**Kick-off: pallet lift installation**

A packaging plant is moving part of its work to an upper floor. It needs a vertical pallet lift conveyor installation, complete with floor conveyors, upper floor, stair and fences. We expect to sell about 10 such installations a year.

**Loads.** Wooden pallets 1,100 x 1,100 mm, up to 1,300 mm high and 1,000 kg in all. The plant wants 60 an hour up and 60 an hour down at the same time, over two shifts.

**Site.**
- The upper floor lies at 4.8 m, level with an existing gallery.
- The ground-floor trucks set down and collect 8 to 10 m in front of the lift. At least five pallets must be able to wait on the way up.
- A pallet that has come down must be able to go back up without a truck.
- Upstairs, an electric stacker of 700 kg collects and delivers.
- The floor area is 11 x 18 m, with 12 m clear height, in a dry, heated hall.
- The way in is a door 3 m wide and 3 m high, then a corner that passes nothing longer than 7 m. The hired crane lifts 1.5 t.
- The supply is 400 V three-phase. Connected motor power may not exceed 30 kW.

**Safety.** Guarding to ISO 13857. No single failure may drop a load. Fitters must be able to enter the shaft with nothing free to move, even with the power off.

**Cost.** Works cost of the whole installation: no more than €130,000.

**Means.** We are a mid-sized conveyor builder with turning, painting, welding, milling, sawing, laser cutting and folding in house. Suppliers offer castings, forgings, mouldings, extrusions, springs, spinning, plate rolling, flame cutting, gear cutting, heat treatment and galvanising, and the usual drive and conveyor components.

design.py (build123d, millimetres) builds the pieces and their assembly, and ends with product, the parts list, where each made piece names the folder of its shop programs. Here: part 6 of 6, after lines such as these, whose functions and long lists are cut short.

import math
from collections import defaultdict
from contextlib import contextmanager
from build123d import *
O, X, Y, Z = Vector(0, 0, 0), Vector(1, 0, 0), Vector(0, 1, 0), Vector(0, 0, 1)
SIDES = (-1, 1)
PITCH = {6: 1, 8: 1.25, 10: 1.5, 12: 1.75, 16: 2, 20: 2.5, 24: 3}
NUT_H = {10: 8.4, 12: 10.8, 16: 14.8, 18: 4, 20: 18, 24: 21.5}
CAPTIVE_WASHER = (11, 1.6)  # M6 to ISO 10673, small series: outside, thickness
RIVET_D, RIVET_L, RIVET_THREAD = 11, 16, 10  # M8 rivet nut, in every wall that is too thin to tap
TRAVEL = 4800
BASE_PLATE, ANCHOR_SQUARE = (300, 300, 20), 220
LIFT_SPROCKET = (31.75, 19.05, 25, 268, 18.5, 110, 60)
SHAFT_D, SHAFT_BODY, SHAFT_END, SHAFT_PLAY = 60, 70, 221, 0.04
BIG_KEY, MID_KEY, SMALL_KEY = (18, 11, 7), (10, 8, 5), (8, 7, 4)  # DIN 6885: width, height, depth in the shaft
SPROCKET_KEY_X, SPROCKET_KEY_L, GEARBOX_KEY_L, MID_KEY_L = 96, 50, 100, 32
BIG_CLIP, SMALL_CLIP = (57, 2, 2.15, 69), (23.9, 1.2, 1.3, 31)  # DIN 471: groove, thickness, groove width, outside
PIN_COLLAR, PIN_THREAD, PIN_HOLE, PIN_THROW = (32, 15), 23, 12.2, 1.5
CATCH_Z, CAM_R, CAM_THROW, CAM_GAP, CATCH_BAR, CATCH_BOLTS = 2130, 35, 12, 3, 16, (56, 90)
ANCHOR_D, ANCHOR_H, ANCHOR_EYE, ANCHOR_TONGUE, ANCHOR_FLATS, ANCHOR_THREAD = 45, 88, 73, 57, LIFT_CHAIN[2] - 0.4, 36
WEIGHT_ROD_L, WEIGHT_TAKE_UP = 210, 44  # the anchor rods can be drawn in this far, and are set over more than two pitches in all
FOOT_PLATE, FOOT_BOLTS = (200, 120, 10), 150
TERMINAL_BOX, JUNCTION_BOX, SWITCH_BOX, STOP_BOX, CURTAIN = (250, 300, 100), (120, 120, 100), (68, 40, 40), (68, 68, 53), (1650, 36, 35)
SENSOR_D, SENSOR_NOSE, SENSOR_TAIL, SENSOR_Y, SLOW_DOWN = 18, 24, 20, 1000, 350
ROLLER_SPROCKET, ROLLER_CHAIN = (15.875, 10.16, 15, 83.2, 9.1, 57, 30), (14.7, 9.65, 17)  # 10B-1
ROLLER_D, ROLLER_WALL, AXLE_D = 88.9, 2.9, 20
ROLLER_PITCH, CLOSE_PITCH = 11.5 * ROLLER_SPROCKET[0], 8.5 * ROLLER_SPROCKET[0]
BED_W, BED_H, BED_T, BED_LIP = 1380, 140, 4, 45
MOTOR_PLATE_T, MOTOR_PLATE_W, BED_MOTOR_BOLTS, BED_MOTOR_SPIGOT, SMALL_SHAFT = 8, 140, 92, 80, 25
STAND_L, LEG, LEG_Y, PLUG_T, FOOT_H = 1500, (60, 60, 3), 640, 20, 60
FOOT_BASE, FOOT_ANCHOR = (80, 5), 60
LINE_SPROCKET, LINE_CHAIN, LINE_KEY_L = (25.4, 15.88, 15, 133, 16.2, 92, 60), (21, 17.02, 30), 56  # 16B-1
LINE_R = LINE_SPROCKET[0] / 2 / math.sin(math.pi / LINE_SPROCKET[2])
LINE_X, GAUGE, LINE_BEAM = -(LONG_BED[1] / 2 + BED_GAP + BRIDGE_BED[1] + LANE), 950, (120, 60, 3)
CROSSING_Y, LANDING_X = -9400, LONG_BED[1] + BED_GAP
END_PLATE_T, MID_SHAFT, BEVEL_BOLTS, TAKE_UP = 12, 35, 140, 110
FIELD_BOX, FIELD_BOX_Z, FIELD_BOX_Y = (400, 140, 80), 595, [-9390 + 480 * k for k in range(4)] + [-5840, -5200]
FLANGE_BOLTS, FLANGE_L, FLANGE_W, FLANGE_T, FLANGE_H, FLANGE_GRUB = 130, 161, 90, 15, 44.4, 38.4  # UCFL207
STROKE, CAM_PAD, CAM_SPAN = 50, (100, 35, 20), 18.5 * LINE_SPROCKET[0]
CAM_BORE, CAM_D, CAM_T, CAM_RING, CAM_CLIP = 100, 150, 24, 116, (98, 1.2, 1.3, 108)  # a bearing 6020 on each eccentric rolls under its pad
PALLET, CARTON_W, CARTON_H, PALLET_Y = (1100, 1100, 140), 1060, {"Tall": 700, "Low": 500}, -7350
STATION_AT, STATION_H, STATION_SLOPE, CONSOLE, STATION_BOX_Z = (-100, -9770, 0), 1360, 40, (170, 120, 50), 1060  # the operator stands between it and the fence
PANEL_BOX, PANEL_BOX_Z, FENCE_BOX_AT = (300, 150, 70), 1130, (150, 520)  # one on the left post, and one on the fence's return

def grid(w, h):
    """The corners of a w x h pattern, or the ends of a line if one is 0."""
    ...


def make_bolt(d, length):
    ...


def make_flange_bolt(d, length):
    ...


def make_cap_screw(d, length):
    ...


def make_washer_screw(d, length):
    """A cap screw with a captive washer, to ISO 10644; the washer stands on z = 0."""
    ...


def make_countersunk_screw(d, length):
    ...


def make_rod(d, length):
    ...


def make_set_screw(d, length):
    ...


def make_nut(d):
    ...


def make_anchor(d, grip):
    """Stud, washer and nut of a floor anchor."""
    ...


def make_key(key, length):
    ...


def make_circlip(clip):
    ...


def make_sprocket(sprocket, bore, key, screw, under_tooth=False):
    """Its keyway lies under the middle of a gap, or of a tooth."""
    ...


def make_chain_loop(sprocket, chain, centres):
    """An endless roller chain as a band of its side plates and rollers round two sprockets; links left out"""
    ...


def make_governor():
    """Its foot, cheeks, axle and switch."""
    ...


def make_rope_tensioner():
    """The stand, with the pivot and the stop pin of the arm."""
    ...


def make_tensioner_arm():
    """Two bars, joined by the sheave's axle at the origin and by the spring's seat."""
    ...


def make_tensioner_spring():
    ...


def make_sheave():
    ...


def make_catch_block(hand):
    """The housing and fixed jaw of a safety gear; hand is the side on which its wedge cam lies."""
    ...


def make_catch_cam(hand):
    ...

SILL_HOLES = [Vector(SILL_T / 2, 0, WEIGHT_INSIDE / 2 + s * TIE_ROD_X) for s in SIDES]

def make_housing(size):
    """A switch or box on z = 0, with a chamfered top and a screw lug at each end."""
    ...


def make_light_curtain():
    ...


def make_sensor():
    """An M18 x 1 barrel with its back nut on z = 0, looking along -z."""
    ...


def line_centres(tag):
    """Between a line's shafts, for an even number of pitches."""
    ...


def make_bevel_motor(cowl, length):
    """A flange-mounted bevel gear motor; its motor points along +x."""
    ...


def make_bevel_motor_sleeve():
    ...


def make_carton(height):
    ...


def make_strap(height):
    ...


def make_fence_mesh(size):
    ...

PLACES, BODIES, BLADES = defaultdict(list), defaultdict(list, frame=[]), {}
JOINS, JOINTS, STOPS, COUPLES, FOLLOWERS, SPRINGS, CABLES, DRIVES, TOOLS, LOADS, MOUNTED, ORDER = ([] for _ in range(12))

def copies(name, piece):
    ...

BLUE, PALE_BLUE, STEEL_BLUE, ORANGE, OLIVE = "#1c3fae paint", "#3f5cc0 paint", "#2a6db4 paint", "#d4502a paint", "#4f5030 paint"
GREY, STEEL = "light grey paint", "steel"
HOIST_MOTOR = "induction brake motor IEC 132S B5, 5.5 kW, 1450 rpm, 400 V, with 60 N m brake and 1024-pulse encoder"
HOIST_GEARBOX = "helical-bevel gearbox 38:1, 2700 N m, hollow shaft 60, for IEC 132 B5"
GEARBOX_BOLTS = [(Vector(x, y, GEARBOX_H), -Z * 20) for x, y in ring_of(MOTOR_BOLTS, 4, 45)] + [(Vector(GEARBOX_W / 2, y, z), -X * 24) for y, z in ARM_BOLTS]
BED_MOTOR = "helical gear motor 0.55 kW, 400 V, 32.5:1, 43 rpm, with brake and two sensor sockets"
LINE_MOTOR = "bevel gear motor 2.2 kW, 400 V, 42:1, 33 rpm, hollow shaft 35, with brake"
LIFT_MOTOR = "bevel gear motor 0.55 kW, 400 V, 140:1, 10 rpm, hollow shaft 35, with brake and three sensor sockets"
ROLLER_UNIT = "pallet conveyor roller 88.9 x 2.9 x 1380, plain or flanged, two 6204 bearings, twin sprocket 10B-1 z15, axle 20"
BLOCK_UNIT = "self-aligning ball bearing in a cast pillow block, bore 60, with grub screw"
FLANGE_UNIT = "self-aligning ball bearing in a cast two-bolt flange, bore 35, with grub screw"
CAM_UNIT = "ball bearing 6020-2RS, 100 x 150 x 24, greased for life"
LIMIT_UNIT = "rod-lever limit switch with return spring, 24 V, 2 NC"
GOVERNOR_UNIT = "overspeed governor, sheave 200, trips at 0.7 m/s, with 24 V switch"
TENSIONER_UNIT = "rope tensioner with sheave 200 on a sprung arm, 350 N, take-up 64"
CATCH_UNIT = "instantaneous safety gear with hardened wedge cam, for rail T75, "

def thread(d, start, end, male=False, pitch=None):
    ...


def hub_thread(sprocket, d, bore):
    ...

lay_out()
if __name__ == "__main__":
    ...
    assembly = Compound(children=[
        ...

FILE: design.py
        *copies("Return fence mesh", make_fence_mesh("Return")),  # Return fence mesh
        *copies("Lift sprocket", make_sprocket(LIFT_SPROCKET, SHAFT_D, BIG_KEY, 10)),  # Lift sprocket
        *copies("Roller sprocket", make_sprocket(ROLLER_SPROCKET, SMALL_SHAFT, SMALL_KEY, 6)),  # Roller sprocket
        *copies("Line sprocket", make_sprocket(LINE_SPROCKET, MID_SHAFT, MID_KEY, 8)),  # Line sprocket
        *copies("Timing sprocket", make_sprocket(LINE_SPROCKET, MID_SHAFT, MID_KEY, 8, under_tooth=True)),  # Timing sprocket
        *copies("Roller chain", make_chain_loop(ROLLER_SPROCKET, ROLLER_CHAIN, ROLLER_PITCH)),  # Roller chain
        *copies("Short roller chain", make_chain_loop(ROLLER_SPROCKET, ROLLER_CHAIN, CLOSE_PITCH)),  # Short roller chain
        *copies("Link chain", make_chain_loop(LINE_SPROCKET, LINE_CHAIN, CAM_SPAN)),  # Link chain
        *copies("Chain of line A", make_chain_loop(LINE_SPROCKET, LINE_CHAIN, line_centres("A"))),  # Chain of line A
        *copies("Chain of line B", make_chain_loop(LINE_SPROCKET, LINE_CHAIN, line_centres("B"))),  # Chain of line B
        *copies("Line motor", make_bevel_motor(180, 480)),  # Line motor
        *copies("Line motor sleeve", make_bevel_motor_sleeve()),  # Line motor sleeve
        *copies("Lift motor", make_bevel_motor(146, 380)),  # Lift motor
        *copies("Lift motor sleeve", make_bevel_motor_sleeve()),  # Lift motor sleeve
        *copies("Governor", make_governor()),  # Governor
        *copies("Governor sheave", make_sheave()),  # Governor sheave
        *copies("Rope tensioner", make_rope_tensioner()),  # Rope tensioner
        *copies("Tensioner arm", make_tensioner_arm()),  # Tensioner arm
        *copies("Tensioner spring", make_tensioner_spring()),  # Tensioner spring
        *copies("Tensioner sheave", make_sheave()),  # Tensioner sheave
        *copies("Front catch block", make_catch_block(-1)),  # Front catch block
        *copies("Front catch cam", make_catch_cam(-1)),  # Front catch cam
        *copies("Rear catch block", make_catch_block(1)),  # Rear catch block
        *copies("Rear catch cam", make_catch_cam(1)),  # Rear catch cam
        *copies("Terminal box", make_housing(TERMINAL_BOX)),  # Terminal box
        *copies("Junction box", make_housing(JUNCTION_BOX)),  # Junction box
        *copies("Station box", make_housing(JUNCTION_BOX)),  # Station box
        *copies("Field box", make_housing(FIELD_BOX)),  # Field box
        *copies("Panel box", make_housing(PANEL_BOX)),  # Panel box
        *copies("Door lock", make_housing(SWITCH_BOX)),  # Door lock
        *copies("Light curtain", make_light_curtain()),  # Light curtain
        *copies("Proximity sensor", make_sensor()),  # Proximity sensor
        *copies("Photocell", make_sensor()),  # Photocell
        *copies("Sensor nut", make_nut(SENSOR_D)),  # Sensor nut
        *copies("Anchor M20", make_anchor(20, BASE_PLATE[2])),  # Anchor M20
        *copies("Anchor M12", make_anchor(12, FOOT_PLATE[2])),  # Anchor M12
        *copies("Anchor M10", make_anchor(10, FOOT_BASE[1])),  # Anchor M10
        *copies("Key 18x50", make_key(BIG_KEY, SPROCKET_KEY_L)),  # Key 18x50
        *copies("Key 18x100", make_key(BIG_KEY, GEARBOX_KEY_L)),  # Key 18x100
        *copies("Key 10x32", make_key(MID_KEY, MID_KEY_L)),  # Key 10x32
        *copies("Key 10x56", make_key(MID_KEY, LINE_KEY_L)),  # Key 10x56
        *copies("Key 10x100", make_key(MID_KEY, GEARBOX_KEY_L)),  # Key 10x100
        *copies("Circlip 25", make_circlip(SMALL_CLIP)),  # Circlip 25
        *copies("Circlip 60", make_circlip(BIG_CLIP)),  # Circlip 60
        *copies("Circlip 100", make_circlip(CAM_CLIP)),  # Circlip 100
        *copies("Carriage anchor rod", make_rod(24, 350)),  # Carriage anchor rod
        *copies("Weight anchor rod", make_rod(24, WEIGHT_ROD_L)),  # Weight anchor rod
        *copies("Filler rod", make_rod(16, 660)),  # Filler rod
        *copies("Console", make_housing(CONSOLE)),  # Console
        *copies("Cap screw M6", make_cap_screw(6, 10)),  # Cap screw M6
        *copies("Washer screw M6", make_washer_screw(6, 12)),  # Washer screw M6
        *copies("Cap screw M8", make_cap_screw(8, 20)),  # Cap screw M8
        *copies("Countersunk screw M8", make_countersunk_screw(8, 45)),  # Countersunk screw M8
        *copies("Tall carton", make_carton(CARTON_H["Tall"])),  # Tall carton
        *copies("Low carton", make_carton(CARTON_H["Low"])),  # Low carton
        *copies("Tall strap", make_strap(CARTON_H["Tall"])),  # Tall strap
        *copies("Low strap", make_strap(CARTON_H["Low"])),  # Low strap
        *copies("Bolt M8x16", make_bolt(8, 16)),  # Bolt M8x16
        *copies("Bolt M8x20", make_bolt(8, 20)),  # Bolt M8x20
        *copies("Bolt M8x25", make_bolt(8, 25)),  # Bolt M8x25
        *copies("Bolt M8x30", make_bolt(8, 30)),  # Bolt M8x30
        *copies("Bolt M10x30", make_bolt(10, 30)),  # Bolt M10x30
        *copies("Bolt M12x20", make_bolt(12, 20)),  # Bolt M12x20
        *copies("Bolt M12x30", make_bolt(12, 30)),  # Bolt M12x30
        *copies("Bolt M12x35", make_bolt(12, 35)),  # Bolt M12x35
        *copies("Bolt M12x100", make_bolt(12, 100)),  # Bolt M12x100
        *copies("Bolt M12x150", make_bolt(12, 150)),  # Bolt M12x150
        *copies("Bolt M16x35", make_bolt(16, 35)),  # Bolt M16x35
        *copies("Bolt M16x45", make_bolt(16, 45)),  # Bolt M16x45
        *copies("Bolt M16x70", make_bolt(16, 70)),  # Bolt M16x70
        *copies("Bolt M16x90", make_bolt(16, 90)),  # Bolt M16x90
        *copies("Flange bolt M10x50", make_flange_bolt(10, 50)),  # Flange bolt M10x50
        *copies("Flange bolt M12x30", make_flange_bolt(12, 30)),  # Flange bolt M12x30
        *copies("Flange bolt M12x35", make_flange_bolt(12, 35)),  # Flange bolt M12x35
        *copies("Flange bolt M12x40", make_flange_bolt(12, 40)),  # Flange bolt M12x40
        *copies("Nut M12", make_nut(12)),  # Nut M12
        *copies("Nut M16", make_nut(16)),  # Nut M16
        *copies("Nut M24", make_nut(24)),  # Nut M24
        *copies("Set screw M6x12", make_set_screw(6, 12)),  # Set screw M6x12
        *copies("Set screw M8x8", make_set_screw(8, 8)),  # Set screw M8x8
        *copies("Set screw M8x16", make_set_screw(8, 16)),  # Set screw M8x16
        *copies("Set screw M10x8", make_set_screw(10, 8)),  # Set screw M10x8
        *copies("Set screw M10x20", make_set_screw(10, 20)),  # Set screw M10x20
    ])

    run_out, run_off = (math.degrees(way / (ROLLER_D / 2)) for way in (2 * LANDING_X, LINE_X))
    run_on = PALLET_Y - CROSSING_Y
    product = {
        "name": "Twin four-post vertical pallet lift conveyor",
        "yearly": 10,
        "pieces": {
            "Rivet nut": {"bought": "flush-head blind threaded insert M8, grip 2 to 5", "material": "steel", "finish": "zinc steel", "grams": 5, "threads": [thread(8, Z * (RIVET_THREAD - RIVET_L), -Z * RIVET_L)]},
            "Washer M16": {"bought": "ISO7089 M16"},
            "Base plate": {"folder": "base_plate", "material": "mild steel S235", "finish": BLUE},
            "Lower post": {"folder": "lower_post", "material": "mild steel S235", "finish": BLUE},
            "Middle post": {"folder": "middle_post", "material": "mild steel S235", "finish": BLUE},
            "Upper post": {"folder": "upper_post", "material": "mild steel S235", "finish": BLUE},
            "Post cap": {"folder": "post_cap", "material": "mild steel S235", "finish": BLUE},
            "Head backing": {"folder": "head_backing", "material": "mild steel S235", "finish": BLUE},
            "Fishplate": {"folder": "fishplate", "material": "mild steel S235", "finish": BLUE},
            "Splice backing": {"folder": "splice_backing", "material": "mild steel S235", "finish": BLUE},
            "Front tie": {"folder": "front_tie", "material": "mild steel S235", "finish": BLUE},
            "Side tie": {"folder": "side_tie", "material": "mild steel S235", "finish": BLUE},
            "Inner tie": {"folder": "inner_tie", "material": "mild steel S235", "finish": BLUE},
            "Front mid tie": {"folder": "front_mid_tie", "material": "mild steel S235", "finish": BLUE},
            "Side mid tie": {"folder": "side_mid_tie", "material": "mild steel S235", "finish": BLUE},
            "Half tie": {"folder": "half_tie", "material": "mild steel S235", "finish": BLUE},
            "Short mast": {"folder": "short_mast", "material": "mild steel S235", "finish": BLUE},
            "Tall mast": {"folder": "tall_mast", "material": "mild steel S235", "finish": BLUE},
            "Front short brace": {"folder": "front_short_brace", "material": "mild steel S235", "finish": BLUE},
            "Front tall brace": {"folder": "front_tall_brace", "material": "mild steel S235", "finish": BLUE},
            "Side short brace": {"folder": "side_short_brace", "material": "mild steel S235", "finish": BLUE},
            "Side tall brace": {"folder": "side_tall_brace", "material": "mild steel S235", "finish": BLUE},
            "Carriage rail pad": {"folder": "carriage_rail_pad", "material": "mild steel S235", "finish": BLUE},
            "Weight rail pad": {"folder": "weight_rail_pad", "material": "mild steel S235", "finish": BLUE},
            "Carriage rail shim": {"folder": "carriage_rail_shim", "material": "mild steel S235", "finish": STEEL},
            "Weight rail shim": {"folder": "weight_rail_shim", "material": "mild steel S235", "finish": STEEL},
            "Carriage rail fishplate": {"folder": "carriage_rail_fishplate", "material": "mild steel S235", "finish": STEEL},
            "Weight rail fishplate": {"folder": "weight_rail_fishplate", "material": "mild steel S235", "finish": STEEL},
            "Trunking": {"folder": "trunking", "material": "mild steel S235", "finish": BLUE},
            "Foot plate": {"folder": "foot_plate", "material": "mild steel S235", "finish": BLUE},
            "Pedestal": {"folder": "pedestal", "material": "mild steel S235", "finish": BLUE},
            "Pedestal cap": {"folder": "pedestal_cap", "material": "mild steel S235", "finish": BLUE},
            "Buffer": {"bought": "cellular polyurethane buffer 80 x 80 with stud M12", "material": "polyurethane", "finish": "#c9a23a plastic", "grams": 420, "threads": [thread(12, O, -Z * 25, male=True)]},
            "Front panel rail": {"folder": "front_panel_rail", "material": "mild steel S235", "finish": PALE_BLUE},
            "Side panel rail": {"folder": "side_panel_rail", "material": "mild steel S235", "finish": PALE_BLUE},
            "Short panel stile": {"folder": "short_panel_stile", "material": "mild steel S235", "finish": PALE_BLUE},
            "Tall panel stile": {"folder": "tall_panel_stile", "material": "mild steel S235", "finish": PALE_BLUE},
            "Short panel strip": {"folder": "short_panel_strip", "material": "mild steel S235", "finish": PALE_BLUE},
            "Tall panel strip": {"folder": "tall_panel_strip", "material": "mild steel S235", "finish": PALE_BLUE},
            "Sign plate": {"folder": "sign_plate", "material": "mild steel S235", "finish": "#c4b2b8 paint"},
            "Door stile": {"folder": "door_stile", "material": "mild steel S235", "finish": PALE_BLUE},
            "Door rail": {"folder": "door_rail", "material": "mild steel S235", "finish": PALE_BLUE},
            "Door hinge pin leaf": {"bought": "weld-on lift-off hinge 100 with 90 degree stop", "material": "mild steel", "finish": BLUE, "grams": 330},
            "Door hinge eye leaf": {"bought": "weld-on lift-off hinge 100 with 90 degree stop", "material": "mild steel", "finish": BLUE, "grams": 85},
            "Door brace": {"folder": "door_brace", "material": "mild steel S235", "finish": PALE_BLUE},
            "Door striker": {"folder": "door_striker", "material": "mild steel S235", "finish": PALE_BLUE},
            "Front deck channel": {"folder": "front_deck_channel", "material": "mild steel S235", "finish": BLUE},
            "Side deck channel": {"folder": "side_deck_channel", "material": "mild steel S235", "finish": BLUE},
            "Machine beam": {"folder": "machine_beam", "material": "mild steel S235", "finish": BLUE},
            "Bearing pad": {"folder": "bearing_pad", "material": "mild steel S235", "finish": BLUE},
            "Deck lug": {"folder": "deck_lug", "material": "mild steel S235", "finish": BLUE},
            "Deck lug packer": {"folder": "deck_lug_packer", "material": "mild steel S235", "finish": BLUE},
            "Deck lug shim": {"folder": "deck_lug_shim", "material": "mild steel S235", "finish": BLUE},
            "Long deck rib": {"folder": "long_deck_rib", "material": "mild steel S235", "finish": BLUE},
            "Short deck rib": {"folder": "short_deck_rib", "material": "mild steel S235", "finish": BLUE},
            "Gearbox hatch": {"folder": "gearbox_hatch", "material": "mild steel S235", "finish": BLUE},
            "Front tread": {"folder": "front_tread", "material": "mild steel S235", "finish": BLUE},
            "Rear tread": {"folder": "rear_tread", "material": "mild steel S235", "finish": BLUE},
            "Railing post": {"folder": "railing_post", "material": "mild steel S235", "finish": BLUE},
            "Side rail": {"folder": "side_rail", "material": "mild steel S235", "finish": BLUE},
            "Long return rail": {"folder": "long_return_rail", "material": "mild steel S235", "finish": BLUE},
            "Short return rail": {"folder": "short_return_rail", "material": "mild steel S235", "finish": BLUE},
            "Side toe plate": {"folder": "side_toe_plate", "material": "mild steel S235", "finish": BLUE},
            "Long return toe plate": {"folder": "long_return_toe_plate", "material": "mild steel S235", "finish": BLUE},
            "Short return toe plate": {"folder": "short_return_toe_plate", "material": "mild steel S235", "finish": BLUE},
            "Baluster": {"folder": "baluster", "material": "mild steel S235", "finish": BLUE},
            "Ladder stile": {"folder": "ladder_stile", "material": "mild steel S235", "finish": BLUE},
            "Ladder rung": {"folder": "ladder_rung", "material": "mild steel S235", "finish": BLUE},
            "Ladder stay": {"folder": "ladder_stay", "material": "mild steel S235", "finish": BLUE},
            "Drive shaft": {"folder": "drive_shaft", "material": "steel C45", "finish": STEEL},
            "Idler shaft": {"folder": "idler_shaft", "material": "steel C45", "finish": STEEL},
            "Gearbox spacer": {"folder": "gearbox_spacer", "material": "mild steel S235", "finish": STEEL},
            "Pillow block": {"bought": BLOCK_UNIT, "material": "cast iron", "finish": "green paint", "grams": 4025},
            "Pillow block ring": {"bought": BLOCK_UNIT, "material": "bearing steel 100Cr6", "finish": "bright steel", "grams": 675, "threads": [thread(10, (38, 0, -30), (30, 0, -30))]},
            "Gearbox housing": {"bought": HOIST_GEARBOX, "material": "cast iron", "finish": BLUE, "grams": 62000, "threads": [thread(12, mouth, mouth + depth) for mouth, depth in GEARBOX_BOLTS]},
            "Gearbox output": {"bought": HOIST_GEARBOX, "material": "steel", "finish": "steel", "grams": 24000},
            "Gearbox input": {"bought": HOIST_GEARBOX, "material": "steel", "finish": "steel", "grams": 3800},
            "Hoist motor stator": {"bought": HOIST_MOTOR, "material": "aluminium", "finish": BLUE, "grams": 32000},
            "Hoist motor rotor": {"bought": HOIST_MOTOR, "material": "steel", "finish": "steel", "grams": 16000},
            "Hoist motor bearing": {"bought": HOIST_MOTOR, "material": "bearing steel 100Cr6", "finish": "bright steel", "grams": 370},
            "Hoist brake": {"bought": HOIST_MOTOR, "material": "steel", "finish": "blackened steel", "grams": 7500},
            "Hoist brake disc": {"bought": HOIST_MOTOR, "material": "aluminium", "finish": "grey steel", "grams": 500},
            "Hoist encoder": {"bought": HOIST_MOTOR, "material": "aluminium", "finish": "black plastic", "grams": 400},
            "Hoist motor cowl": {"bought": HOIST_MOTOR, "material": "mild steel", "finish": BLUE, "grams": 4000},
            "Torque arm": {"folder": "torque_arm", "material": "mild steel S235", "finish": BLUE},
            "Torque bush": {"bought": "rubber-metal bush 16 x 40 x 30", "material": "steel", "finish": "black rubber", "grams": 110},
            "Torque lug": {"folder": "torque_lug", "material": "mild steel S235", "finish": BLUE},
            "Hood top": {"folder": "hood_top", "material": "mild steel S235", "finish": BLUE},
            "Hood front": {"folder": "hood_front", "material": "mild steel S235", "finish": BLUE},
            "Drive hood": {"folder": "drive_hood", "material": "mild steel S235", "finish": BLUE},
            "Drive hood front": {"folder": "drive_hood_front", "material": "mild steel S235", "finish": BLUE},
            "Drive hood back": {"folder": "drive_hood_back", "material": "mild steel S235", "finish": BLUE},
            "Hood right side": {"folder": "hood_right_side", "material": "mild steel S235", "finish": BLUE},
            "Drip tray": {"folder": "drip_tray", "material": "mild steel S235", "finish": BLUE},
            "Bearing stop block": {"folder": "bearing_stop_block", "material": "mild steel S235", "finish": BLUE},
            "Chain jump guard": {"folder": "chain_jump_guard", "material": "mild steel S235", "finish": BLUE},
            "Governor guard ring": {"folder": "governor_guard_ring", "material": "mild steel S235", "finish": OLIVE},
            "Governor guard shell": {"folder": "governor_guard_shell", "material": "steel DC01", "finish": OLIVE},
            "Governor guard bowl": {"folder": "governor_guard_bowl", "material": "steel DC01", "finish": OLIVE},
            "Governor guard cap": {"folder": "governor_guard_cap", "material": "steel DC01", "finish": OLIVE},
            "Base beam": {"folder": "base_beam", "material": "mild steel S235", "finish": BLUE},
            "Base cross beam": {"folder": "base_cross_beam", "material": "mild steel S235", "finish": BLUE},
            "Upright": {"folder": "upright", "material": "mild steel S235", "finish": BLUE},
            "Gusset": {"folder": "gusset", "material": "mild steel S235", "finish": BLUE},
            "Crosshead": {"folder": "crosshead", "material": "mild steel S235", "finish": BLUE},
            "Crosshead spacer": {"folder": "crosshead_spacer", "material": "mild steel S235", "finish": BLUE},
            "Landing flag": {"folder": "landing_flag", "material": "mild steel S235", "finish": BLUE},
            "Guide plate": {"folder": "guide_plate", "material": "mild steel S235", "finish": BLUE},
            "Guide lug": {"folder": "guide_lug", "material": "mild steel S235", "finish": BLUE},
            "Eccentric pin": {"folder": "eccentric_pin", "material": "alloy steel 42CrMo4", "finish": STEEL, "threads": [thread(12, X * PIN_THROW, (PIN_THROW, 0, PIN_THREAD))]},
            "Wheel hub": {"folder": "wheel_hub", "material": "steel C45", "finish": STEEL},
            "Wheel tyre": {"bought": "polyurethane tyre 125 x 100 x 30, 92 Shore A", "material": "polyurethane rubber", "finish": "#d8d2bc plastic", "grams": 170},
            "Wheel spacer": {"folder": "wheel_spacer", "material": "mild steel S235", "finish": STEEL},
            "Bearing inner ring": {"bought": "BEARING 6205"},
            "Bearing outer ring": {"bought": "BEARING 6205"},
            "Catch shaft": {"folder": "catch_shaft", "material": "mild steel S235", "finish": STEEL},
            "Catch lever": {"folder": "catch_lever", "material": "mild steel S235", "finish": STEEL},
            "Catch spring tab": {"folder": "catch_spring_tab", "material": "mild steel S235", "finish": BLUE},
            "Catch spring": {"folder": "catch_spring", "material": "spring steel", "finish": STEEL},
            "Chain anchor": {"folder": "chain_anchor", "material": "alloy steel 42CrMo4", "finish": STEEL, "threads": [thread(24, O, Z * ANCHOR_THREAD)]},
            "Lift chain end": {"bought": "lift chain 20B-1, 95 kN: connecting link and first links", "material": "steel", "finish": "blackened steel", "grams": 900},
            "Lift chain": {"bought": "roller chain 20B-1, 95 kN, 233 pitches (7.40 m, 27.4 kg)", "material": "steel", "finish": "blackened steel", "grams": 5000},
            "Spring seat": {"folder": "spring_seat", "material": "mild steel S235", "finish": BLUE},
            "Stop sleeve": {"folder": "stop_sleeve", "material": "mild steel S235", "finish": BLUE},
            "Slack spring": {"folder": "slack_spring", "material": "spring steel", "finish": STEEL},
            "Maintenance pin": {"folder": "maintenance_pin", "material": "steel C45", "finish": STEEL},
            "Maintenance pin lug": {"folder": "maintenance_pin_lug", "material": "mild steel S235", "finish": BLUE},
            "Maintenance pin base": {"folder": "maintenance_pin_base", "material": "mild steel S235", "finish": BLUE},
            "Pin sensor plate": {"folder": "pin_sensor_plate", "material": "mild steel S235", "finish": BLUE},
            "Carriage eye": {"folder": "carriage_eye", "material": "mild steel S235", "finish": BLUE},
            "Weight eye": {"folder": "weight_eye", "material": "mild steel S235", "finish": BLUE},
            "Trip tab": {"folder": "trip_tab", "material": "wear steel 450 HB", "finish": BLUE},
            "Trip pin": {"folder": "trip_pin", "material": "structural steel S355", "finish": BLUE},
            "Landing stop bush": {"folder": "landing_stop_bush", "material": "mild steel S235", "finish": STEEL},
            "Landing stop blade": {"folder": "landing_stop_blade", "material": "wear steel 450 HB", "finish": BLUE},
            "Blade rest bar": {"folder": "blade_rest_bar", "material": "wear steel 450 HB", "finish": BLUE},
            "Landing end bar": {"folder": "landing_end_bar", "material": "wear steel 450 HB", "finish": BLUE},
            "Outfeed end bar": {"folder": "landing_end_bar", "material": "wear steel 450 HB", "finish": GREY},
            "Short jamb": {"folder": "short_jamb", "material": "mild steel S235", "finish": BLUE},
            "Tall jamb": {"folder": "tall_jamb", "material": "mild steel S235", "finish": BLUE},
            "Short infill": {"folder": "short_infill", "material": "mild steel S235", "finish": BLUE},
            "Tall infill": {"folder": "tall_infill", "material": "mild steel S235", "finish": BLUE},
            "Apron": {"folder": "apron", "material": "mild steel S235", "finish": BLUE},
            "Landing apron": {"folder": "landing_apron", "material": "mild steel S235", "finish": BLUE},
            "Gate stile": {"folder": "gate_stile", "material": "mild steel S235", "finish": BLUE},
            "Gate rail": {"folder": "gate_rail", "material": "mild steel S235", "finish": BLUE},
            "Gate lug": {"folder": "gate_lug", "material": "mild steel S235", "finish": BLUE},
            "Gate arm": {"folder": "gate_arm", "material": "mild steel S235", "finish": BLUE},
            "Gate guide": {"folder": "gate_guide", "material": "mild steel S235", "finish": BLUE},
            "Gate post": {"folder": "gate_post", "material": "mild steel S235", "finish": BLUE},
            "Gate rest": {"folder": "gate_rest", "material": "mild steel S235", "finish": BLUE},
            "Gate sensor arm": {"folder": "gate_sensor_arm", "material": "mild steel S235", "finish": BLUE},
            "Gate shoe": {"folder": "gate_shoe", "material": "acetal (POM)", "finish": "white plastic"},
            "Weight sill": {"folder": "weight_sill", "material": "mild steel S235", "finish": BLUE, "threads": [thread(16, spot, spot - X * 36) for spot in SILL_HOLES]},
            "Weight yoke": {"folder": "weight_yoke", "material": "mild steel S235", "finish": BLUE},
            "Weight cheek": {"folder": "weight_cheek", "material": "mild steel S235", "finish": BLUE},
            "Weight filler": {"folder": "weight_filler", "material": "mild steel S235", "finish": "dark grey paint"},
            "Weight cover": {"folder": "weight_cover", "material": "mild steel S235", "finish": BLUE},
            "Weight shoe": {"folder": "weight_shoe", "material": "acetal (POM)", "finish": "white plastic"},
            "Stop box": {"bought": "emergency stop station 24 V, 2 NC", "material": "ABS", "finish": "yellow plastic", "grams": 160},
            "Stop button": {"bought": "emergency stop station 24 V, 2 NC", "material": "ABS", "finish": "red plastic", "grams": 25},
            "Signal lamp": {"bought": "LED signal lamp 24 V 3 W, on a wall base", "material": "polycarbonate", "finish": "#2fae5a plastic", "grams": 180},
            "Isolator": {"bought": "enclosed lockable isolator 400 V 25 A, with early-break contact", "material": "aluminium", "finish": "dark grey paint", "grams": 1400},
            "Limit switch": {"bought": LIMIT_UNIT, "material": "zinc", "finish": "grey paint", "grams": 250},
            "Limit switch lever": {"bought": LIMIT_UNIT, "material": "steel", "finish": "steel", "grams": 40},
            "Earth stud": {"bought": "weld-on earthing boss with screw M8 and cable lug", "material": "steel", "finish": "zinc steel", "grams": 35},
            "Guard grommet": {"bought": "rubber grommet for a hole of 12", "material": "rubber", "finish": "black rubber", "grams": 1},
            "Deck grommet": {"bought": "rubber edge grommet for an opening of 60 x 60", "material": "rubber", "finish": "black rubber", "grams": 8},
            "Sensor bracket": {"folder": "sensor_bracket", "material": "mild steel S235", "finish": BLUE},
            "Sensor tab": {"folder": "sensor_tab", "material": "mild steel S235", "finish": BLUE},
            "Terminal box plate": {"folder": "terminal_box_plate", "material": "mild steel S235", "finish": BLUE},
            "Junction box plate": {"folder": "junction_box_plate", "material": "mild steel S235", "finish": BLUE},
            "Isolator plate": {"folder": "junction_box_plate", "material": "mild steel S235", "finish": "dark grey paint"},
            "Switch plate": {"folder": "switch_plate", "material": "mild steel S235", "finish": BLUE},
            "Limit switch plate": {"folder": "limit_switch_plate", "material": "mild steel S235", "finish": BLUE},
            "Curtain plate": {"folder": "curtain_plate", "material": "mild steel S235", "finish": BLUE},
            "Long bed frame": {"folder": "long_bed_frame", "material": "mild steel S235", "finish": BLUE},
            "Short bed frame": {"folder": "short_bed_frame", "material": "mild steel S235", "finish": BLUE},
            "Link bed frame": {"folder": "link_bed_frame", "material": "mild steel S235", "finish": BLUE},
            "Bridge bed frame": {"folder": "bridge_bed_frame", "material": "mild steel S235", "finish": BLUE},
            "Outfeed bed frame": {"folder": "outfeed_bed_frame", "material": "mild steel S235", "finish": BLUE},
            "Long chain cover": {"folder": "long_chain_cover", "material": "mild steel S235", "finish": BLUE},
            "Short chain cover": {"folder": "short_chain_cover", "material": "mild steel S235", "finish": BLUE},
            "Link chain cover": {"folder": "link_chain_cover", "material": "mild steel S235", "finish": BLUE},
            "Bridge chain cover": {"folder": "bridge_chain_cover", "material": "mild steel S235", "finish": BLUE},
            "Outfeed chain cover": {"folder": "outfeed_chain_cover", "material": "mild steel S235", "finish": BLUE},
            "Bed tie": {"folder": "bed_tie", "material": "mild steel S235", "finish": BLUE},
            "Motor plate": {"folder": "motor_plate", "material": "mild steel S235", "finish": BLUE},
            "Drive chain guard": {"folder": "drive_chain_guard", "material": "mild steel S235", "finish": BLUE},
            "Photocell arm": {"folder": "photocell_arm", "material": "mild steel S235", "finish": BLUE},
            "Photocell tab": {"folder": "photocell_tab", "material": "mild steel S235", "finish": BLUE},
            "Roller": {"bought": ROLLER_UNIT, "material": "steel", "finish": "zinc steel", "grams": 9600},
            "Flanged roller": {"bought": ROLLER_UNIT, "material": "steel", "finish": "zinc steel", "grams": 10700},
            "Roller axle": {"bought": ROLLER_UNIT, "material": "steel", "finish": "steel", "grams": 3300, "threads": [thread(12, Z * (s * BED_W / 2), Z * (s * (BED_W / 2 - 22))) for s in SIDES]},
            "Bed motor": {"bought": BED_MOTOR, "material": "aluminium", "finish": BLUE, "grams": 17000, "threads": [thread(8, (x, y, 0), (x, y, -16)) for x, y in grid(BED_MOTOR_BOLTS, BED_MOTOR_BOLTS)]},
            "Bed motor shaft": {"bought": BED_MOTOR, "material": "steel", "finish": "steel", "grams": 850},
            "Bed stand beam": {"folder": "bed_stand_beam", "material": "mild steel S235", "finish": BLUE},
            "Link stand beam": {"folder": "link_stand_beam", "material": "mild steel S235", "finish": BLUE},
            "Leg": {"folder": "leg", "material": "mild steel S235", "finish": BLUE},
            "Leg plug": {"folder": "leg_plug", "material": "mild steel S235", "finish": BLUE},
            "Levelling foot": {"bought": "levelling foot M16 x 100 with lock nut, base 80 with anchor lug", "material": "steel", "finish": "zinc steel", "grams": 480, "threads": [thread(16, Z * FOOT_H, Z * 110, male=True)]},
            "Mezzanine foot": {"bought": "levelling foot M16 x 100 with lock nut, unplated base 80 for welding", "material": "mild steel", "finish": STEEL, "grams": 450, "threads": [thread(16, Z * FOOT_H, Z * 110, male=True)]},
            "Landing skirt": {"folder": "landing_skirt", "material": "mild steel S235", "finish": BLUE},
            "End stop post": {"folder": "end_stop_post", "material": "mild steel S235", "finish": BLUE},
            "End stop bar": {"folder": "end_stop_bar", "material": "mild steel S235", "finish": BLUE},
            "End stop arm": {"folder": "end_stop_arm", "material": "mild steel S235", "finish": BLUE},
            "Long line beam": {"folder": "long_line_beam", "material": "mild steel S235", "finish": BLUE},
            "Short line beam": {"folder": "short_line_beam", "material": "mild steel S235", "finish": BLUE},
            "Long runner": {"folder": "long_runner", "material": "structural steel S355", "finish": STEEL},
            "Short runner": {"folder": "short_runner", "material": "structural steel S355", "finish": STEEL},
            "Long return strip": {"folder": "long_return_strip", "material": "structural steel S355", "finish": STEEL},
            "Short return strip": {"folder": "short_return_strip", "material": "structural steel S355", "finish": STEEL},
            "Line cross member": {"folder": "line_cross_member", "material": "mild steel S235", "finish": BLUE},
            "Line tie": {"folder": "line_tie", "material": "mild steel S235", "finish": BLUE},
            "Head plate": {"folder": "head_plate", "material": "mild steel S235", "finish": BLUE},
            "Tail plate": {"folder": "tail_plate", "material": "mild steel S235", "finish": BLUE},
            "Head hood": {"folder": "head_hood", "material": "mild steel S235", "finish": BLUE},
            "Tail hood": {"folder": "tail_hood", "material": "mild steel S235", "finish": BLUE},
            "Line stop bar": {"folder": "line_stop_bar", "material": "mild steel S235", "finish": BLUE},
            "Line stop bracket": {"folder": "line_stop_bracket", "material": "mild steel S235", "finish": BLUE},
            "Line stop post": {"folder": "line_stop_post", "material": "mild steel S235", "finish": BLUE},
            "Field box strap": {"folder": "field_box_strap", "material": "mild steel S235", "finish": BLUE},
            "Photocell stand": {"folder": "photocell_stand", "material": "mild steel S235", "finish": GREY},
            "Cable duct": {"folder": "cable_duct", "material": "mild steel S235", "finish": GREY},
            "Cable duct arm": {"folder": "cable_duct_arm", "material": "mild steel S235", "finish": BLUE},
            "Take up block": {"folder": "take_up_block", "material": "mild steel S235", "finish": BLUE},

            "Flange bearing": {"bought": FLANGE_UNIT, "material": "cast iron", "finish": "green paint", "grams": 1035},
            "Flange bearing ring": {"bought": FLANGE_UNIT, "material": "bearing steel 100Cr6", "finish": "bright steel", "grams": 216, "threads": [thread(8, (23, 0, FLANGE_GRUB), (MID_SHAFT / 2, 0, FLANGE_GRUB))]},
            "Head shaft": {"folder": "head_shaft", "material": "steel C45", "finish": STEEL},
            "Tail shaft": {"folder": "tail_shaft", "material": "steel C45", "finish": STEEL},
            "First lift shaft": {"folder": "first_lift_shaft", "material": "steel C45", "finish": STEEL},
            "Second lift shaft": {"folder": "second_lift_shaft", "material": "steel C45", "finish": STEEL},
            "Lift eccentric": {"folder": "lift_eccentric", "material": "steel C45", "finish": STEEL},
            "Cam bearing inner ring": {"bought": CAM_UNIT, "material": "bearing steel 100Cr6", "finish": "bright steel", "grams": 430},
            "Cam bearing outer ring": {"bought": CAM_UNIT, "material": "bearing steel 100Cr6", "finish": "bright steel", "grams": 820},
            "Transfer cheek": {"folder": "transfer_cheek", "material": "mild steel S235", "finish": BLUE},
            "Transfer sole": {"folder": "transfer_sole", "material": "mild steel S235", "finish": BLUE},
            "Transfer tie": {"folder": "transfer_tie", "material": "mild steel S235", "finish": BLUE},
            "Lift pad": {"folder": "lift_pad", "material": "wear steel 450 HB", "finish": BLUE},
            "Lift guide": {"folder": "lift_guide", "material": "mild steel S235", "finish": BLUE},
            "Pallet": {"bought": "wooden pallet 1100 x 1100", "material": "pine", "finish": "pine", "grams": 24000, "prop": True},
            "Column": {"folder": "column", "material": "mild steel S235", "finish": STEEL_BLUE},
            "Front girder": {"folder": "front_girder", "material": "mild steel S235", "finish": STEEL_BLUE},
            "Middle girder": {"folder": "middle_girder", "material": "mild steel S235", "finish": STEEL_BLUE},
            "Rear girder": {"folder": "rear_girder", "material": "mild steel S235", "finish": STEEL_BLUE},
            "Walkway girder": {"folder": "walkway_girder", "material": "mild steel S235", "finish": STEEL_BLUE},
            "Stair girder": {"folder": "stair_girder", "material": "mild steel S235", "finish": STEEL_BLUE},
            "Long joist": {"folder": "long_joist", "material": "mild steel S235", "finish": STEEL_BLUE},
            "Short joist": {"folder": "short_joist", "material": "mild steel S235", "finish": STEEL_BLUE},
            "Stub joist": {"folder": "stub_joist", "material": "mild steel S235", "finish": STEEL_BLUE},
            "Column strut": {"folder": "column_strut", "material": "mild steel S235", "finish": STEEL_BLUE},
            "Cross brace": {"folder": "cross_brace", "material": "mild steel S235", "finish": STEEL_BLUE},
            "Main floor plate": {"folder": "main_floor_plate", "material": "structural steel S355", "finish": GREY},
            "Landing floor plate": {"folder": "landing_floor_plate", "material": "structural steel S355", "finish": GREY},
            "Walkway floor plate": {"folder": "walkway_floor_plate", "material": "mild steel S235", "finish": GREY},
            "Tower tie": {"folder": "tower_tie", "material": "mild steel S235", "finish": BLUE},
            "Post foot": {"folder": "post_foot", "material": "mild steel S235", "finish": STEEL_BLUE},
            "Guard post": {"folder": "guard_post", "material": "mild steel S235", "finish": STEEL_BLUE},
            "Guard rail": {"folder": "guard_rail", "material": "mild steel S235", "finish": STEEL_BLUE},
            "Landing rail": {"folder": "landing_rail", "material": "mild steel S235", "finish": STEEL_BLUE},
            "Lower stringer": {"folder": "lower_stringer", "material": "mild steel S235", "finish": STEEL_BLUE},
            "Upper stringer": {"folder": "upper_stringer", "material": "mild steel S235", "finish": STEEL_BLUE},
            "Handrail": {"folder": "handrail", "material": "mild steel S235", "finish": STEEL_BLUE},
            "Step": {"folder": "step", "material": "mild steel S235", "finish": GREY},
            "Nosing": {"folder": "nosing", "material": "mild steel S235", "finish": GREY},
            "Landing leg": {"folder": "landing_leg", "material": "mild steel S235", "finish": STEEL_BLUE},
            "Landing beam": {"folder": "landing_beam", "material": "mild steel S235", "finish": STEEL_BLUE},
            "Stair landing plate": {"folder": "stair_landing_plate", "material": "mild steel S235", "finish": GREY},
            "Fence post": {"folder": "fence_post", "material": "mild steel S235", "finish": BLUE},
            "Return fence post": {"folder": "return_fence_post", "material": "mild steel S235", "finish": BLUE},
            "Fence stile": {"folder": "fence_stile", "material": "mild steel S235", "finish": ORANGE},
            "Return fence stile": {"folder": "return_fence_stile", "material": "mild steel S235", "finish": ORANGE},
            "Wide fence rail": {"folder": "wide_fence_rail", "material": "mild steel S235", "finish": ORANGE},
            "Narrow fence rail": {"folder": "narrow_fence_rail", "material": "mild steel S235", "finish": ORANGE},
            "Return fence rail": {"folder": "return_fence_rail", "material": "mild steel S235", "finish": ORANGE},
            "Operator post": {"folder": "operator_post", "material": "mild steel S235", "finish": BLUE},
            "Console plate": {"folder": "console_plate", "material": "mild steel S235", "finish": BLUE},
            "Panel box plate": {"folder": "panel_box_plate", "material": "mild steel S235", "finish": BLUE},
            "Carriage rail": {"bought": "machined guide rail T75/B x 5000", "material": "steel", "finish": "steel", "grams": 41800},
            "Upper carriage rail": {"bought": "machined guide rail T75/B x 2390", "material": "steel", "finish": "steel", "grams": 20000},
            "Carriage rail clip": {"bought": "forged rail clip, slotted for M10, for a base 7 thick", "material": "steel", "finish": "zinc steel", "grams": 75},
            "Weight rail": {"bought": "drawn guide rail T50/A x 5000", "material": "steel", "finish": "steel", "grams": 18600},
            "Upper weight rail": {"bought": "drawn guide rail T50/A x 1900", "material": "steel", "finish": "steel", "grams": 7100},
            "Weight rail clip": {"bought": "forged rail clip, slotted for M10, for a base 5 thick", "material": "steel", "finish": "zinc steel", "grams": 75},
            "Front short mesh": {"bought": "welded wire mesh 10 x 40 x 1.5, 1306 x 2336", "material": "mild steel", "finish": BLUE, "grams": 4700},
            "Front tall mesh": {"bought": "welded wire mesh 10 x 40 x 1.5, 1306 x 2636", "material": "mild steel", "finish": BLUE, "grams": 5300},
            "Side short mesh": {"bought": "welded wire mesh 10 x 40 x 1.5, 1856 x 2336", "material": "mild steel", "finish": BLUE, "grams": 6700},
            "Side tall mesh": {"bought": "welded wire mesh 10 x 40 x 1.5, 1856 x 2636", "material": "mild steel", "finish": BLUE, "grams": 7500},
            "Short pin mesh": {"bought": "welded wire mesh 10 x 40 x 1.5, 1306 x 2336, with a window", "material": "mild steel", "finish": BLUE, "grams": 4700},
            "Tall pin mesh": {"bought": "welded wire mesh 10 x 40 x 1.5, 1306 x 2636, with a window", "material": "mild steel", "finish": BLUE, "grams": 5300},
            "Gate mesh": {"bought": "welded wire mesh 10 x 40 x 1.5, 1420 x 1010", "material": "mild steel", "finish": BLUE, "grams": 2210},
            "Wide fence mesh": {"bought": "welded wire mesh 48 x 2, 1346 x 1976", "material": "mild steel", "finish": ORANGE, "grams": 2600},
            "Narrow fence mesh": {"bought": "welded wire mesh 30 x 100 x 3, 1146 x 1976", "material": "mild steel", "finish": ORANGE, "grams": 5050},
            "Return fence mesh": {"bought": "welded wire mesh 48 x 2, 166 x 1826", "material": "mild steel", "finish": ORANGE, "grams": 330},
            "Lift sprocket": {"bought": "sprocket 20B-1, 25 hardened teeth, bore 60, keyway 18", "material": "steel C45", "finish": "steel", "grams": 8900, "threads": hub_thread(LIFT_SPROCKET, 10, SHAFT_D)},
            "Roller sprocket": {"bought": "sprocket 10B-1, 15 teeth, bore 25, keyway 8", "material": "steel C45", "finish": "steel", "grams": 602, "threads": hub_thread(ROLLER_SPROCKET, 6, SMALL_SHAFT)},
            "Line sprocket": {"bought": "sprocket 16B-1, 15 teeth, bore 35, keyway 10 under a gap", "material": "steel C45", "finish": "steel", "grams": 3180, "threads": hub_thread(LINE_SPROCKET, 8, MID_SHAFT)},
            "Timing sprocket": {"bought": "sprocket 16B-1, 15 teeth, bore 35, keyway 10 under a tooth", "material": "steel C45", "finish": "steel", "grams": 3180, "threads": hub_thread(LINE_SPROCKET, 8, MID_SHAFT)},
            "Roller chain": {"bought": "roller chain 10B-1, 38 pitches", "material": "steel", "finish": "blackened steel", "grams": 570},
            "Short roller chain": {"bought": "roller chain 10B-1, 32 pitches", "material": "steel", "finish": "blackened steel", "grams": 480},
            "Link chain": {"bought": "roller chain 16B-1, 52 pitches", "material": "steel", "finish": "blackened steel", "grams": 3570},
            "Chain of line A": {"bought": "roller chain 16B-1 with straight plates, 974 pitches", "material": "steel", "finish": "grey steel", "grams": 66200},
            "Chain of line B": {"bought": "roller chain 16B-1 with straight plates, 1178 pitches", "material": "steel", "finish": "grey steel", "grams": 80100},
            "Line motor": {"bought": LINE_MOTOR, "material": "aluminium", "finish": BLUE, "grams": 38000},
            "Line motor sleeve": {"bought": LINE_MOTOR, "material": "steel", "finish": "steel", "grams": 3500},
            "Lift motor": {"bought": LIFT_MOTOR, "material": "aluminium", "finish": BLUE, "grams": 21000},
            "Lift motor sleeve": {"bought": LIFT_MOTOR, "material": "steel", "finish": "steel", "grams": 3500},
            "Governor": {"bought": GOVERNOR_UNIT, "material": "steel", "finish": "dark grey paint", "grams": 5000},
            "Governor sheave": {"bought": GOVERNOR_UNIT, "material": "cast iron", "finish": "yellow paint", "grams": 3700},
            "Rope tensioner": {"bought": TENSIONER_UNIT, "material": "steel", "finish": "dark grey paint", "grams": 4900},
            "Tensioner arm": {"bought": TENSIONER_UNIT, "material": "steel", "finish": "dark grey paint", "grams": 1850},
            "Tensioner spring": {"bought": TENSIONER_UNIT, "material": "spring steel", "finish": "blackened steel", "grams": 420},
            "Tensioner sheave": {"bought": TENSIONER_UNIT, "material": "cast iron", "finish": "yellow paint", "grams": 3700},
            "Front catch block": {"bought": CATCH_UNIT + "left hand", "material": "steel", "finish": "yellow paint", "grams": 7500, "threads": [thread(12, (x, y, 0), (x, y, 20)) for x, y in grid(*CATCH_BOLTS)]},
            "Front catch cam": {"bought": CATCH_UNIT + "left hand", "material": "steel", "finish": "blackened steel", "grams": 950},
            "Rear catch block": {"bought": CATCH_UNIT + "right hand", "material": "steel", "finish": "yellow paint", "grams": 7500, "threads": [thread(12, (x, y, 0), (x, y, 20)) for x, y in grid(*CATCH_BOLTS)]},
            "Rear catch cam": {"bought": CATCH_UNIT + "right hand", "material": "steel", "finish": "blackened steel", "grams": 950},
            "Terminal box": {"bought": "terminal box 300 x 250 x 100, 400 V 32 A and 24 V, with keyed connectors, glands and earth stud", "material": "steel", "finish": "light grey paint", "grams": 6500},
            "Junction box": {"bought": "junction box 120 x 120 x 100, 400 V 10 A and 24 V, with cable chain bracket", "material": "aluminium", "finish": "light grey paint", "grams": 1300},
            "Station box": {"bought": "junction box 120 x 120 x 100, 24 V", "material": "aluminium", "finish": BLUE, "grams": 1100},
            "Field box": {"bought": "field bus box 400 x 140 x 80, 24 V", "material": "steel", "finish": "light grey paint", "grams": 2300},
            "Panel box": {"bought": "field bus box 300 x 150 x 70, 24 V", "material": "steel", "finish": "light grey paint", "grams": 1900},
            "Door lock": {"bought": "magnetic guard lock 24 V, 500 N, with safety switch and escape release", "material": "PA6", "finish": "red plastic", "grams": 220},
            "Light curtain": {"bought": "safety light curtain 1650, resolution 14, 24 V, sender or receiver", "material": "aluminium", "finish": "dark grey paint", "grams": 2400},
            "Proximity sensor": {"bought": "inductive proximity sensor M18 x 1, 24 V, range 8", "material": "brass", "finish": "chrome", "grams": 70, "threads": [thread(SENSOR_D, O, -Z * SENSOR_NOSE, male=True, pitch=1)]},
            "Photocell": {"bought": "diffuse photoelectric sensor M18 x 1, 24 V", "material": "brass", "finish": "chrome", "grams": 70, "threads": [thread(SENSOR_D, O, -Z * SENSOR_NOSE, male=True, pitch=1)]},
            "Sensor nut": {"bought": "sensor nut M18 x 1", "material": "brass", "finish": "chrome", "grams": 8, "threads": [thread(SENSOR_D, O, Z * NUT_H[SENSOR_D], pitch=1)]},
            "Anchor M20": {"bought": "anchor bolt M20 with nut and washer", "material": "steel", "finish": "zinc steel", "grams": 190, "threads": [thread(20, O, -Z * BASE_PLATE[2], male=True)]},
            "Anchor M12": {"bought": "anchor bolt M12 with nut and washer", "material": "steel", "finish": "zinc steel", "grams": 45, "threads": [thread(12, O, -Z * FOOT_PLATE[2], male=True)]},
            "Anchor M10": {"bought": "anchor bolt M10 with nut and washer", "material": "steel", "finish": "zinc steel", "grams": 28, "threads": [thread(10, O, -Z * FOOT_BASE[1], male=True)]},
            "Key 18x50": {"bought": "parallel key DIN6885 A 18 x 11 x 50", "material": "steel C45", "finish": "steel", "grams": 72},
            "Key 18x100": {"bought": "parallel key DIN6885 A 18 x 11 x 100", "material": "steel C45", "finish": "steel", "grams": 150},
            "Key 10x32": {"bought": "parallel key DIN6885 A 10 x 8 x 32", "material": "steel C45", "finish": "steel", "grams": 19},
            "Key 10x56": {"bought": "parallel key DIN6885 A 10 x 8 x 56", "material": "steel C45", "finish": "steel", "grams": 34},
            "Key 10x100": {"bought": "parallel key DIN6885 A 10 x 8 x 100", "material": "steel C45", "finish": "steel", "grams": 61},
            "Circlip 25": {"bought": "shaft circlip DIN 471 25 x 1.2", "material": "spring steel", "finish": "blackened steel", "grams": 2.5, "flexible": True},
            "Circlip 60": {"bought": "shaft circlip DIN 471 60 x 2", "material": "spring steel", "finish": "blackened steel", "grams": 16, "flexible": True},
            "Circlip 100": {"bought": "light-series retaining ring for a shaft of 100, 1.2 thick", "material": "spring steel", "finish": "blackened steel", "grams": 14, "flexible": True},
            "Carriage anchor rod": {"bought": "threaded rod M24 x 350, class 10.9", "material": "alloy steel", "finish": "blackened steel", "grams": 1050, "threads": [thread(24, O, -Z * 350, male=True)]},
            "Weight anchor rod": {"bought": "threaded rod M24 x 210, class 10.9", "material": "alloy steel", "finish": "blackened steel", "grams": 630, "threads": [thread(24, O, -Z * WEIGHT_ROD_L, male=True)]},
            "Filler rod": {"bought": "ROD M16x660"},
            "Console": {"bought": "operator keypad with display, 24 V", "material": "ABS", "finish": "black plastic", "grams": 700},
            "Cap screw M6": {"bought": "ISO4762 M6x10"},
            "Washer screw M6": {"bought": "socket head cap screw M6 x 12 with captive washer, class 8.8, zinc plated, ISO 10644", "material": "steel, class 8.8", "finish": "zinc steel", "grams": 6, "threads": [thread(6, -Z * 2 * PITCH[6], -Z * (12 - CAPTIVE_WASHER[1]), male=True)]},
            "Cap screw M8": {"bought": "ISO4762 M8x20"},
            "Countersunk screw M8": {"bought": "ISO10642 M8x45"},
            "Tall carton": {"bought": "pallet carton 1060 x 1060 x 700", "material": "card", "finish": "#a8844c paint", "grams": 9000, "prop": True},
            "Low carton": {"bought": "pallet carton 1060 x 1060 x 500", "material": "card", "finish": "#a8844c paint", "grams": 7200, "prop": True},
            "Tall strap": {"bought": "polypropylene strap 19 x 1 x 2460", "material": "PP", "finish": "white plastic", "grams": 45, "prop": True, "flexible": True},
            "Low strap": {"bought": "polypropylene strap 19 x 1 x 2060", "material": "PP", "finish": "white plastic", "grams": 38, "prop": True, "flexible": True},
            "Bolt M8x16": {"bought": "ISO4017 M8x16"},
            "Bolt M8x20": {"bought": "ISO4017 M8x20"},
            "Bolt M8x25": {"bought": "ISO4017 M8x25"},
            "Bolt M8x30": {"bought": "ISO4017 M8x30"},
            "Bolt M10x30": {"bought": "ISO4017 M10x30"},
            "Bolt M12x20": {"bought": "ISO4017 M12x20"},
            "Bolt M12x30": {"bought": "ISO4017 M12x30"},
            "Bolt M12x35": {"bought": "ISO4017 M12x35"},
            "Bolt M12x100": {"bought": "ISO4017 M12x100"},
            "Bolt M12x150": {"bought": "ISO4017 M12x150"},
            "Bolt M16x35": {"bought": "ISO4017 M16x35"},
            "Bolt M16x45": {"bought": "ISO4017 M16x45"},
            "Bolt M16x70": {"bought": "ISO4017 M16x70"},
            "Bolt M16x90": {"bought": "ISO4017 M16x90"},
            "Flange bolt M10x50": {"bought": "hex flange bolt M10 x 50, class 8.8, zinc plated, DIN 6921", "material": "steel, class 8.8", "finish": "zinc steel", "grams": 45, "threads": [thread(10, -Z * 24, -Z * 50, male=True)]},
            "Flange bolt M12x30": {"bought": "hex flange bolt M12 x 30, class 8.8, zinc plated, DIN 6921", "material": "steel, class 8.8", "finish": "zinc steel", "grams": 50, "threads": [thread(12, -Z * 3.5, -Z * 30, male=True)]},
            "Flange bolt M12x35": {"bought": "hex flange bolt M12 x 35, class 8.8, zinc plated, DIN 6921", "material": "steel, class 8.8", "finish": "zinc steel", "grams": 54, "threads": [thread(12, -Z * 5, -Z * 35, male=True)]},
            "Flange bolt M12x40": {"bought": "hex flange bolt M12 x 40, class 8.8, zinc plated, DIN 6921", "material": "steel, class 8.8", "finish": "zinc steel", "grams": 58, "threads": [thread(12, -Z * 10, -Z * 40, male=True)]},
            "Nut M12": {"bought": "ISO4032 M12"},
            "Nut M16": {"bought": "ISO4032 M16"},
            "Nut M24": {"bought": "ISO4032 M24"},
            "Set screw M6x12": {"bought": "ISO4026 M6x12"},
            "Set screw M8x8": {"bought": "ISO4026 M8x8"},
            "Set screw M8x16": {"bought": "ISO4026 M8x16"},
            "Set screw M10x8": {"bought": "ISO4026 M10x8"},
            "Set screw M10x20": {"bought": "ISO4026 M10x20"},
        },
        "bodies": BODIES,
        # Welds are MAG; the mesh is tacked wire by wire. Screws and nuts without a lock nut go in with threadlocker.
        # Plugs in open tube ends, cable glands and the ties that hold the cables to the frames are left out
        "joins": JOINS,
        "joints": JOINTS,
        "stops": STOPS,
        "couples": COUPLES,
        "followers": FOLLOWERS,
        "springs": SPRINGS,
        "drives": DRIVES,
        "tools": TOOLS,
        # The cabinet stands apart; its cables plug into each tower's terminal box, and all others start there.
        # 400 V three-phase, 32 A a tower, from the cabinet's isolator and breakers:
        #   hoist motor, 11.4 A (18 A peak): 7.5 kW inverter with braking resistor, 4 x 2.5 screened, d 14, in the trunking
        #   and through the lockable isolator on the deck
        #   hoist brake, 0.3 A: brake contactor and rectifier, 3 x 1.5, d 9, in the trunking
        #   carriage roller motor and brake, 1.6 A: 0.75 kW inverter, d 14 to the mid box, cable chain, then 7 x 1, d 10
        #   bed and lift motors, 1.6 A each, line motors, 4.8 A, and their brakes: reversing starters with overload relays,
        #   hybrid cables d 10, which also carry the signals of the sensors that plug into each motor
        #   earth: a core in each motor cable, and 6 mm2, d 6, from the terminal box to the frame and across its joints
        # 24 V DC, 5 A a tower, from the cabinet's fused control supply:
        #   encoder: the hoist inverter's feedback input, d 8
        #   level, slow-down and transfer sensors: PLC inputs, M12 leads, d 5; the upper ones by the upper box, d 10
        #   each operator console and its stop button: PLC bus and safety controller, d 6 to the post's box, then d 10 through the field boxes
        #   stop buttons at the door, in the pit, on the mezzanine and on the deck, door lock (d 6), governor (d 7), final limits,
        #   slack sensors (d 5): two channels of the safety controller, which cuts the inverters and starters and drops the brake contactors
        #   light curtains, sender to receiver d 6, then d 8 to the safety controller: the hoist stays braked while a beam is broken,
        #   and the beds at a landing run only while both level sensors see the carriage there
        #   lamp at each opening (d 5, by the curtain's lamp socket): PLC output, lit while the carriage stands level there
        #   gate sensor (d 5): the hoist is cut if the gate isn't shut once the carriage is 1500 under the landing
        #   maintenance pin sensors (d 5): the hoist runs only with both pins right out; the door is freed only with both right in
        # The falls of the lift chains (d 26.4, links left out, simplified) and the governor ropes (d 6) are cables too.
        "cables": CABLES,
        "order": ORDER,
        "show": [
            {"move": {"hoist A": TRAVEL, "hoist B": -TRAVEL, "transfer A eccentric": 180, "transfer B eccentric": 180,
                      "line B": math.degrees(run_on / LINE_R), "outgoing pallet": run_on}, "seconds": 3.6},
            {"move": {"deck A": run_out, "landing A1": run_out, "landing A2": run_out, "incoming pallet": -2 * LANDING_X, "line A": -1440,
                      "deck B": run_off, "bridge B": run_off, "transfer B": run_off, "descending pallet": LINE_X}, "seconds": 2.6},
        ],
        "carries": LOADS,
        "stands": False,
        "mounted": MOUNTED,
        # The mass is an estimate: two towers of 3950 kg, and 6500 kg of mezzanine, stair, conveyors and fences.
        "spec": {"grams": 14_400_000, "volts": 400, "watts": 24750},
    }
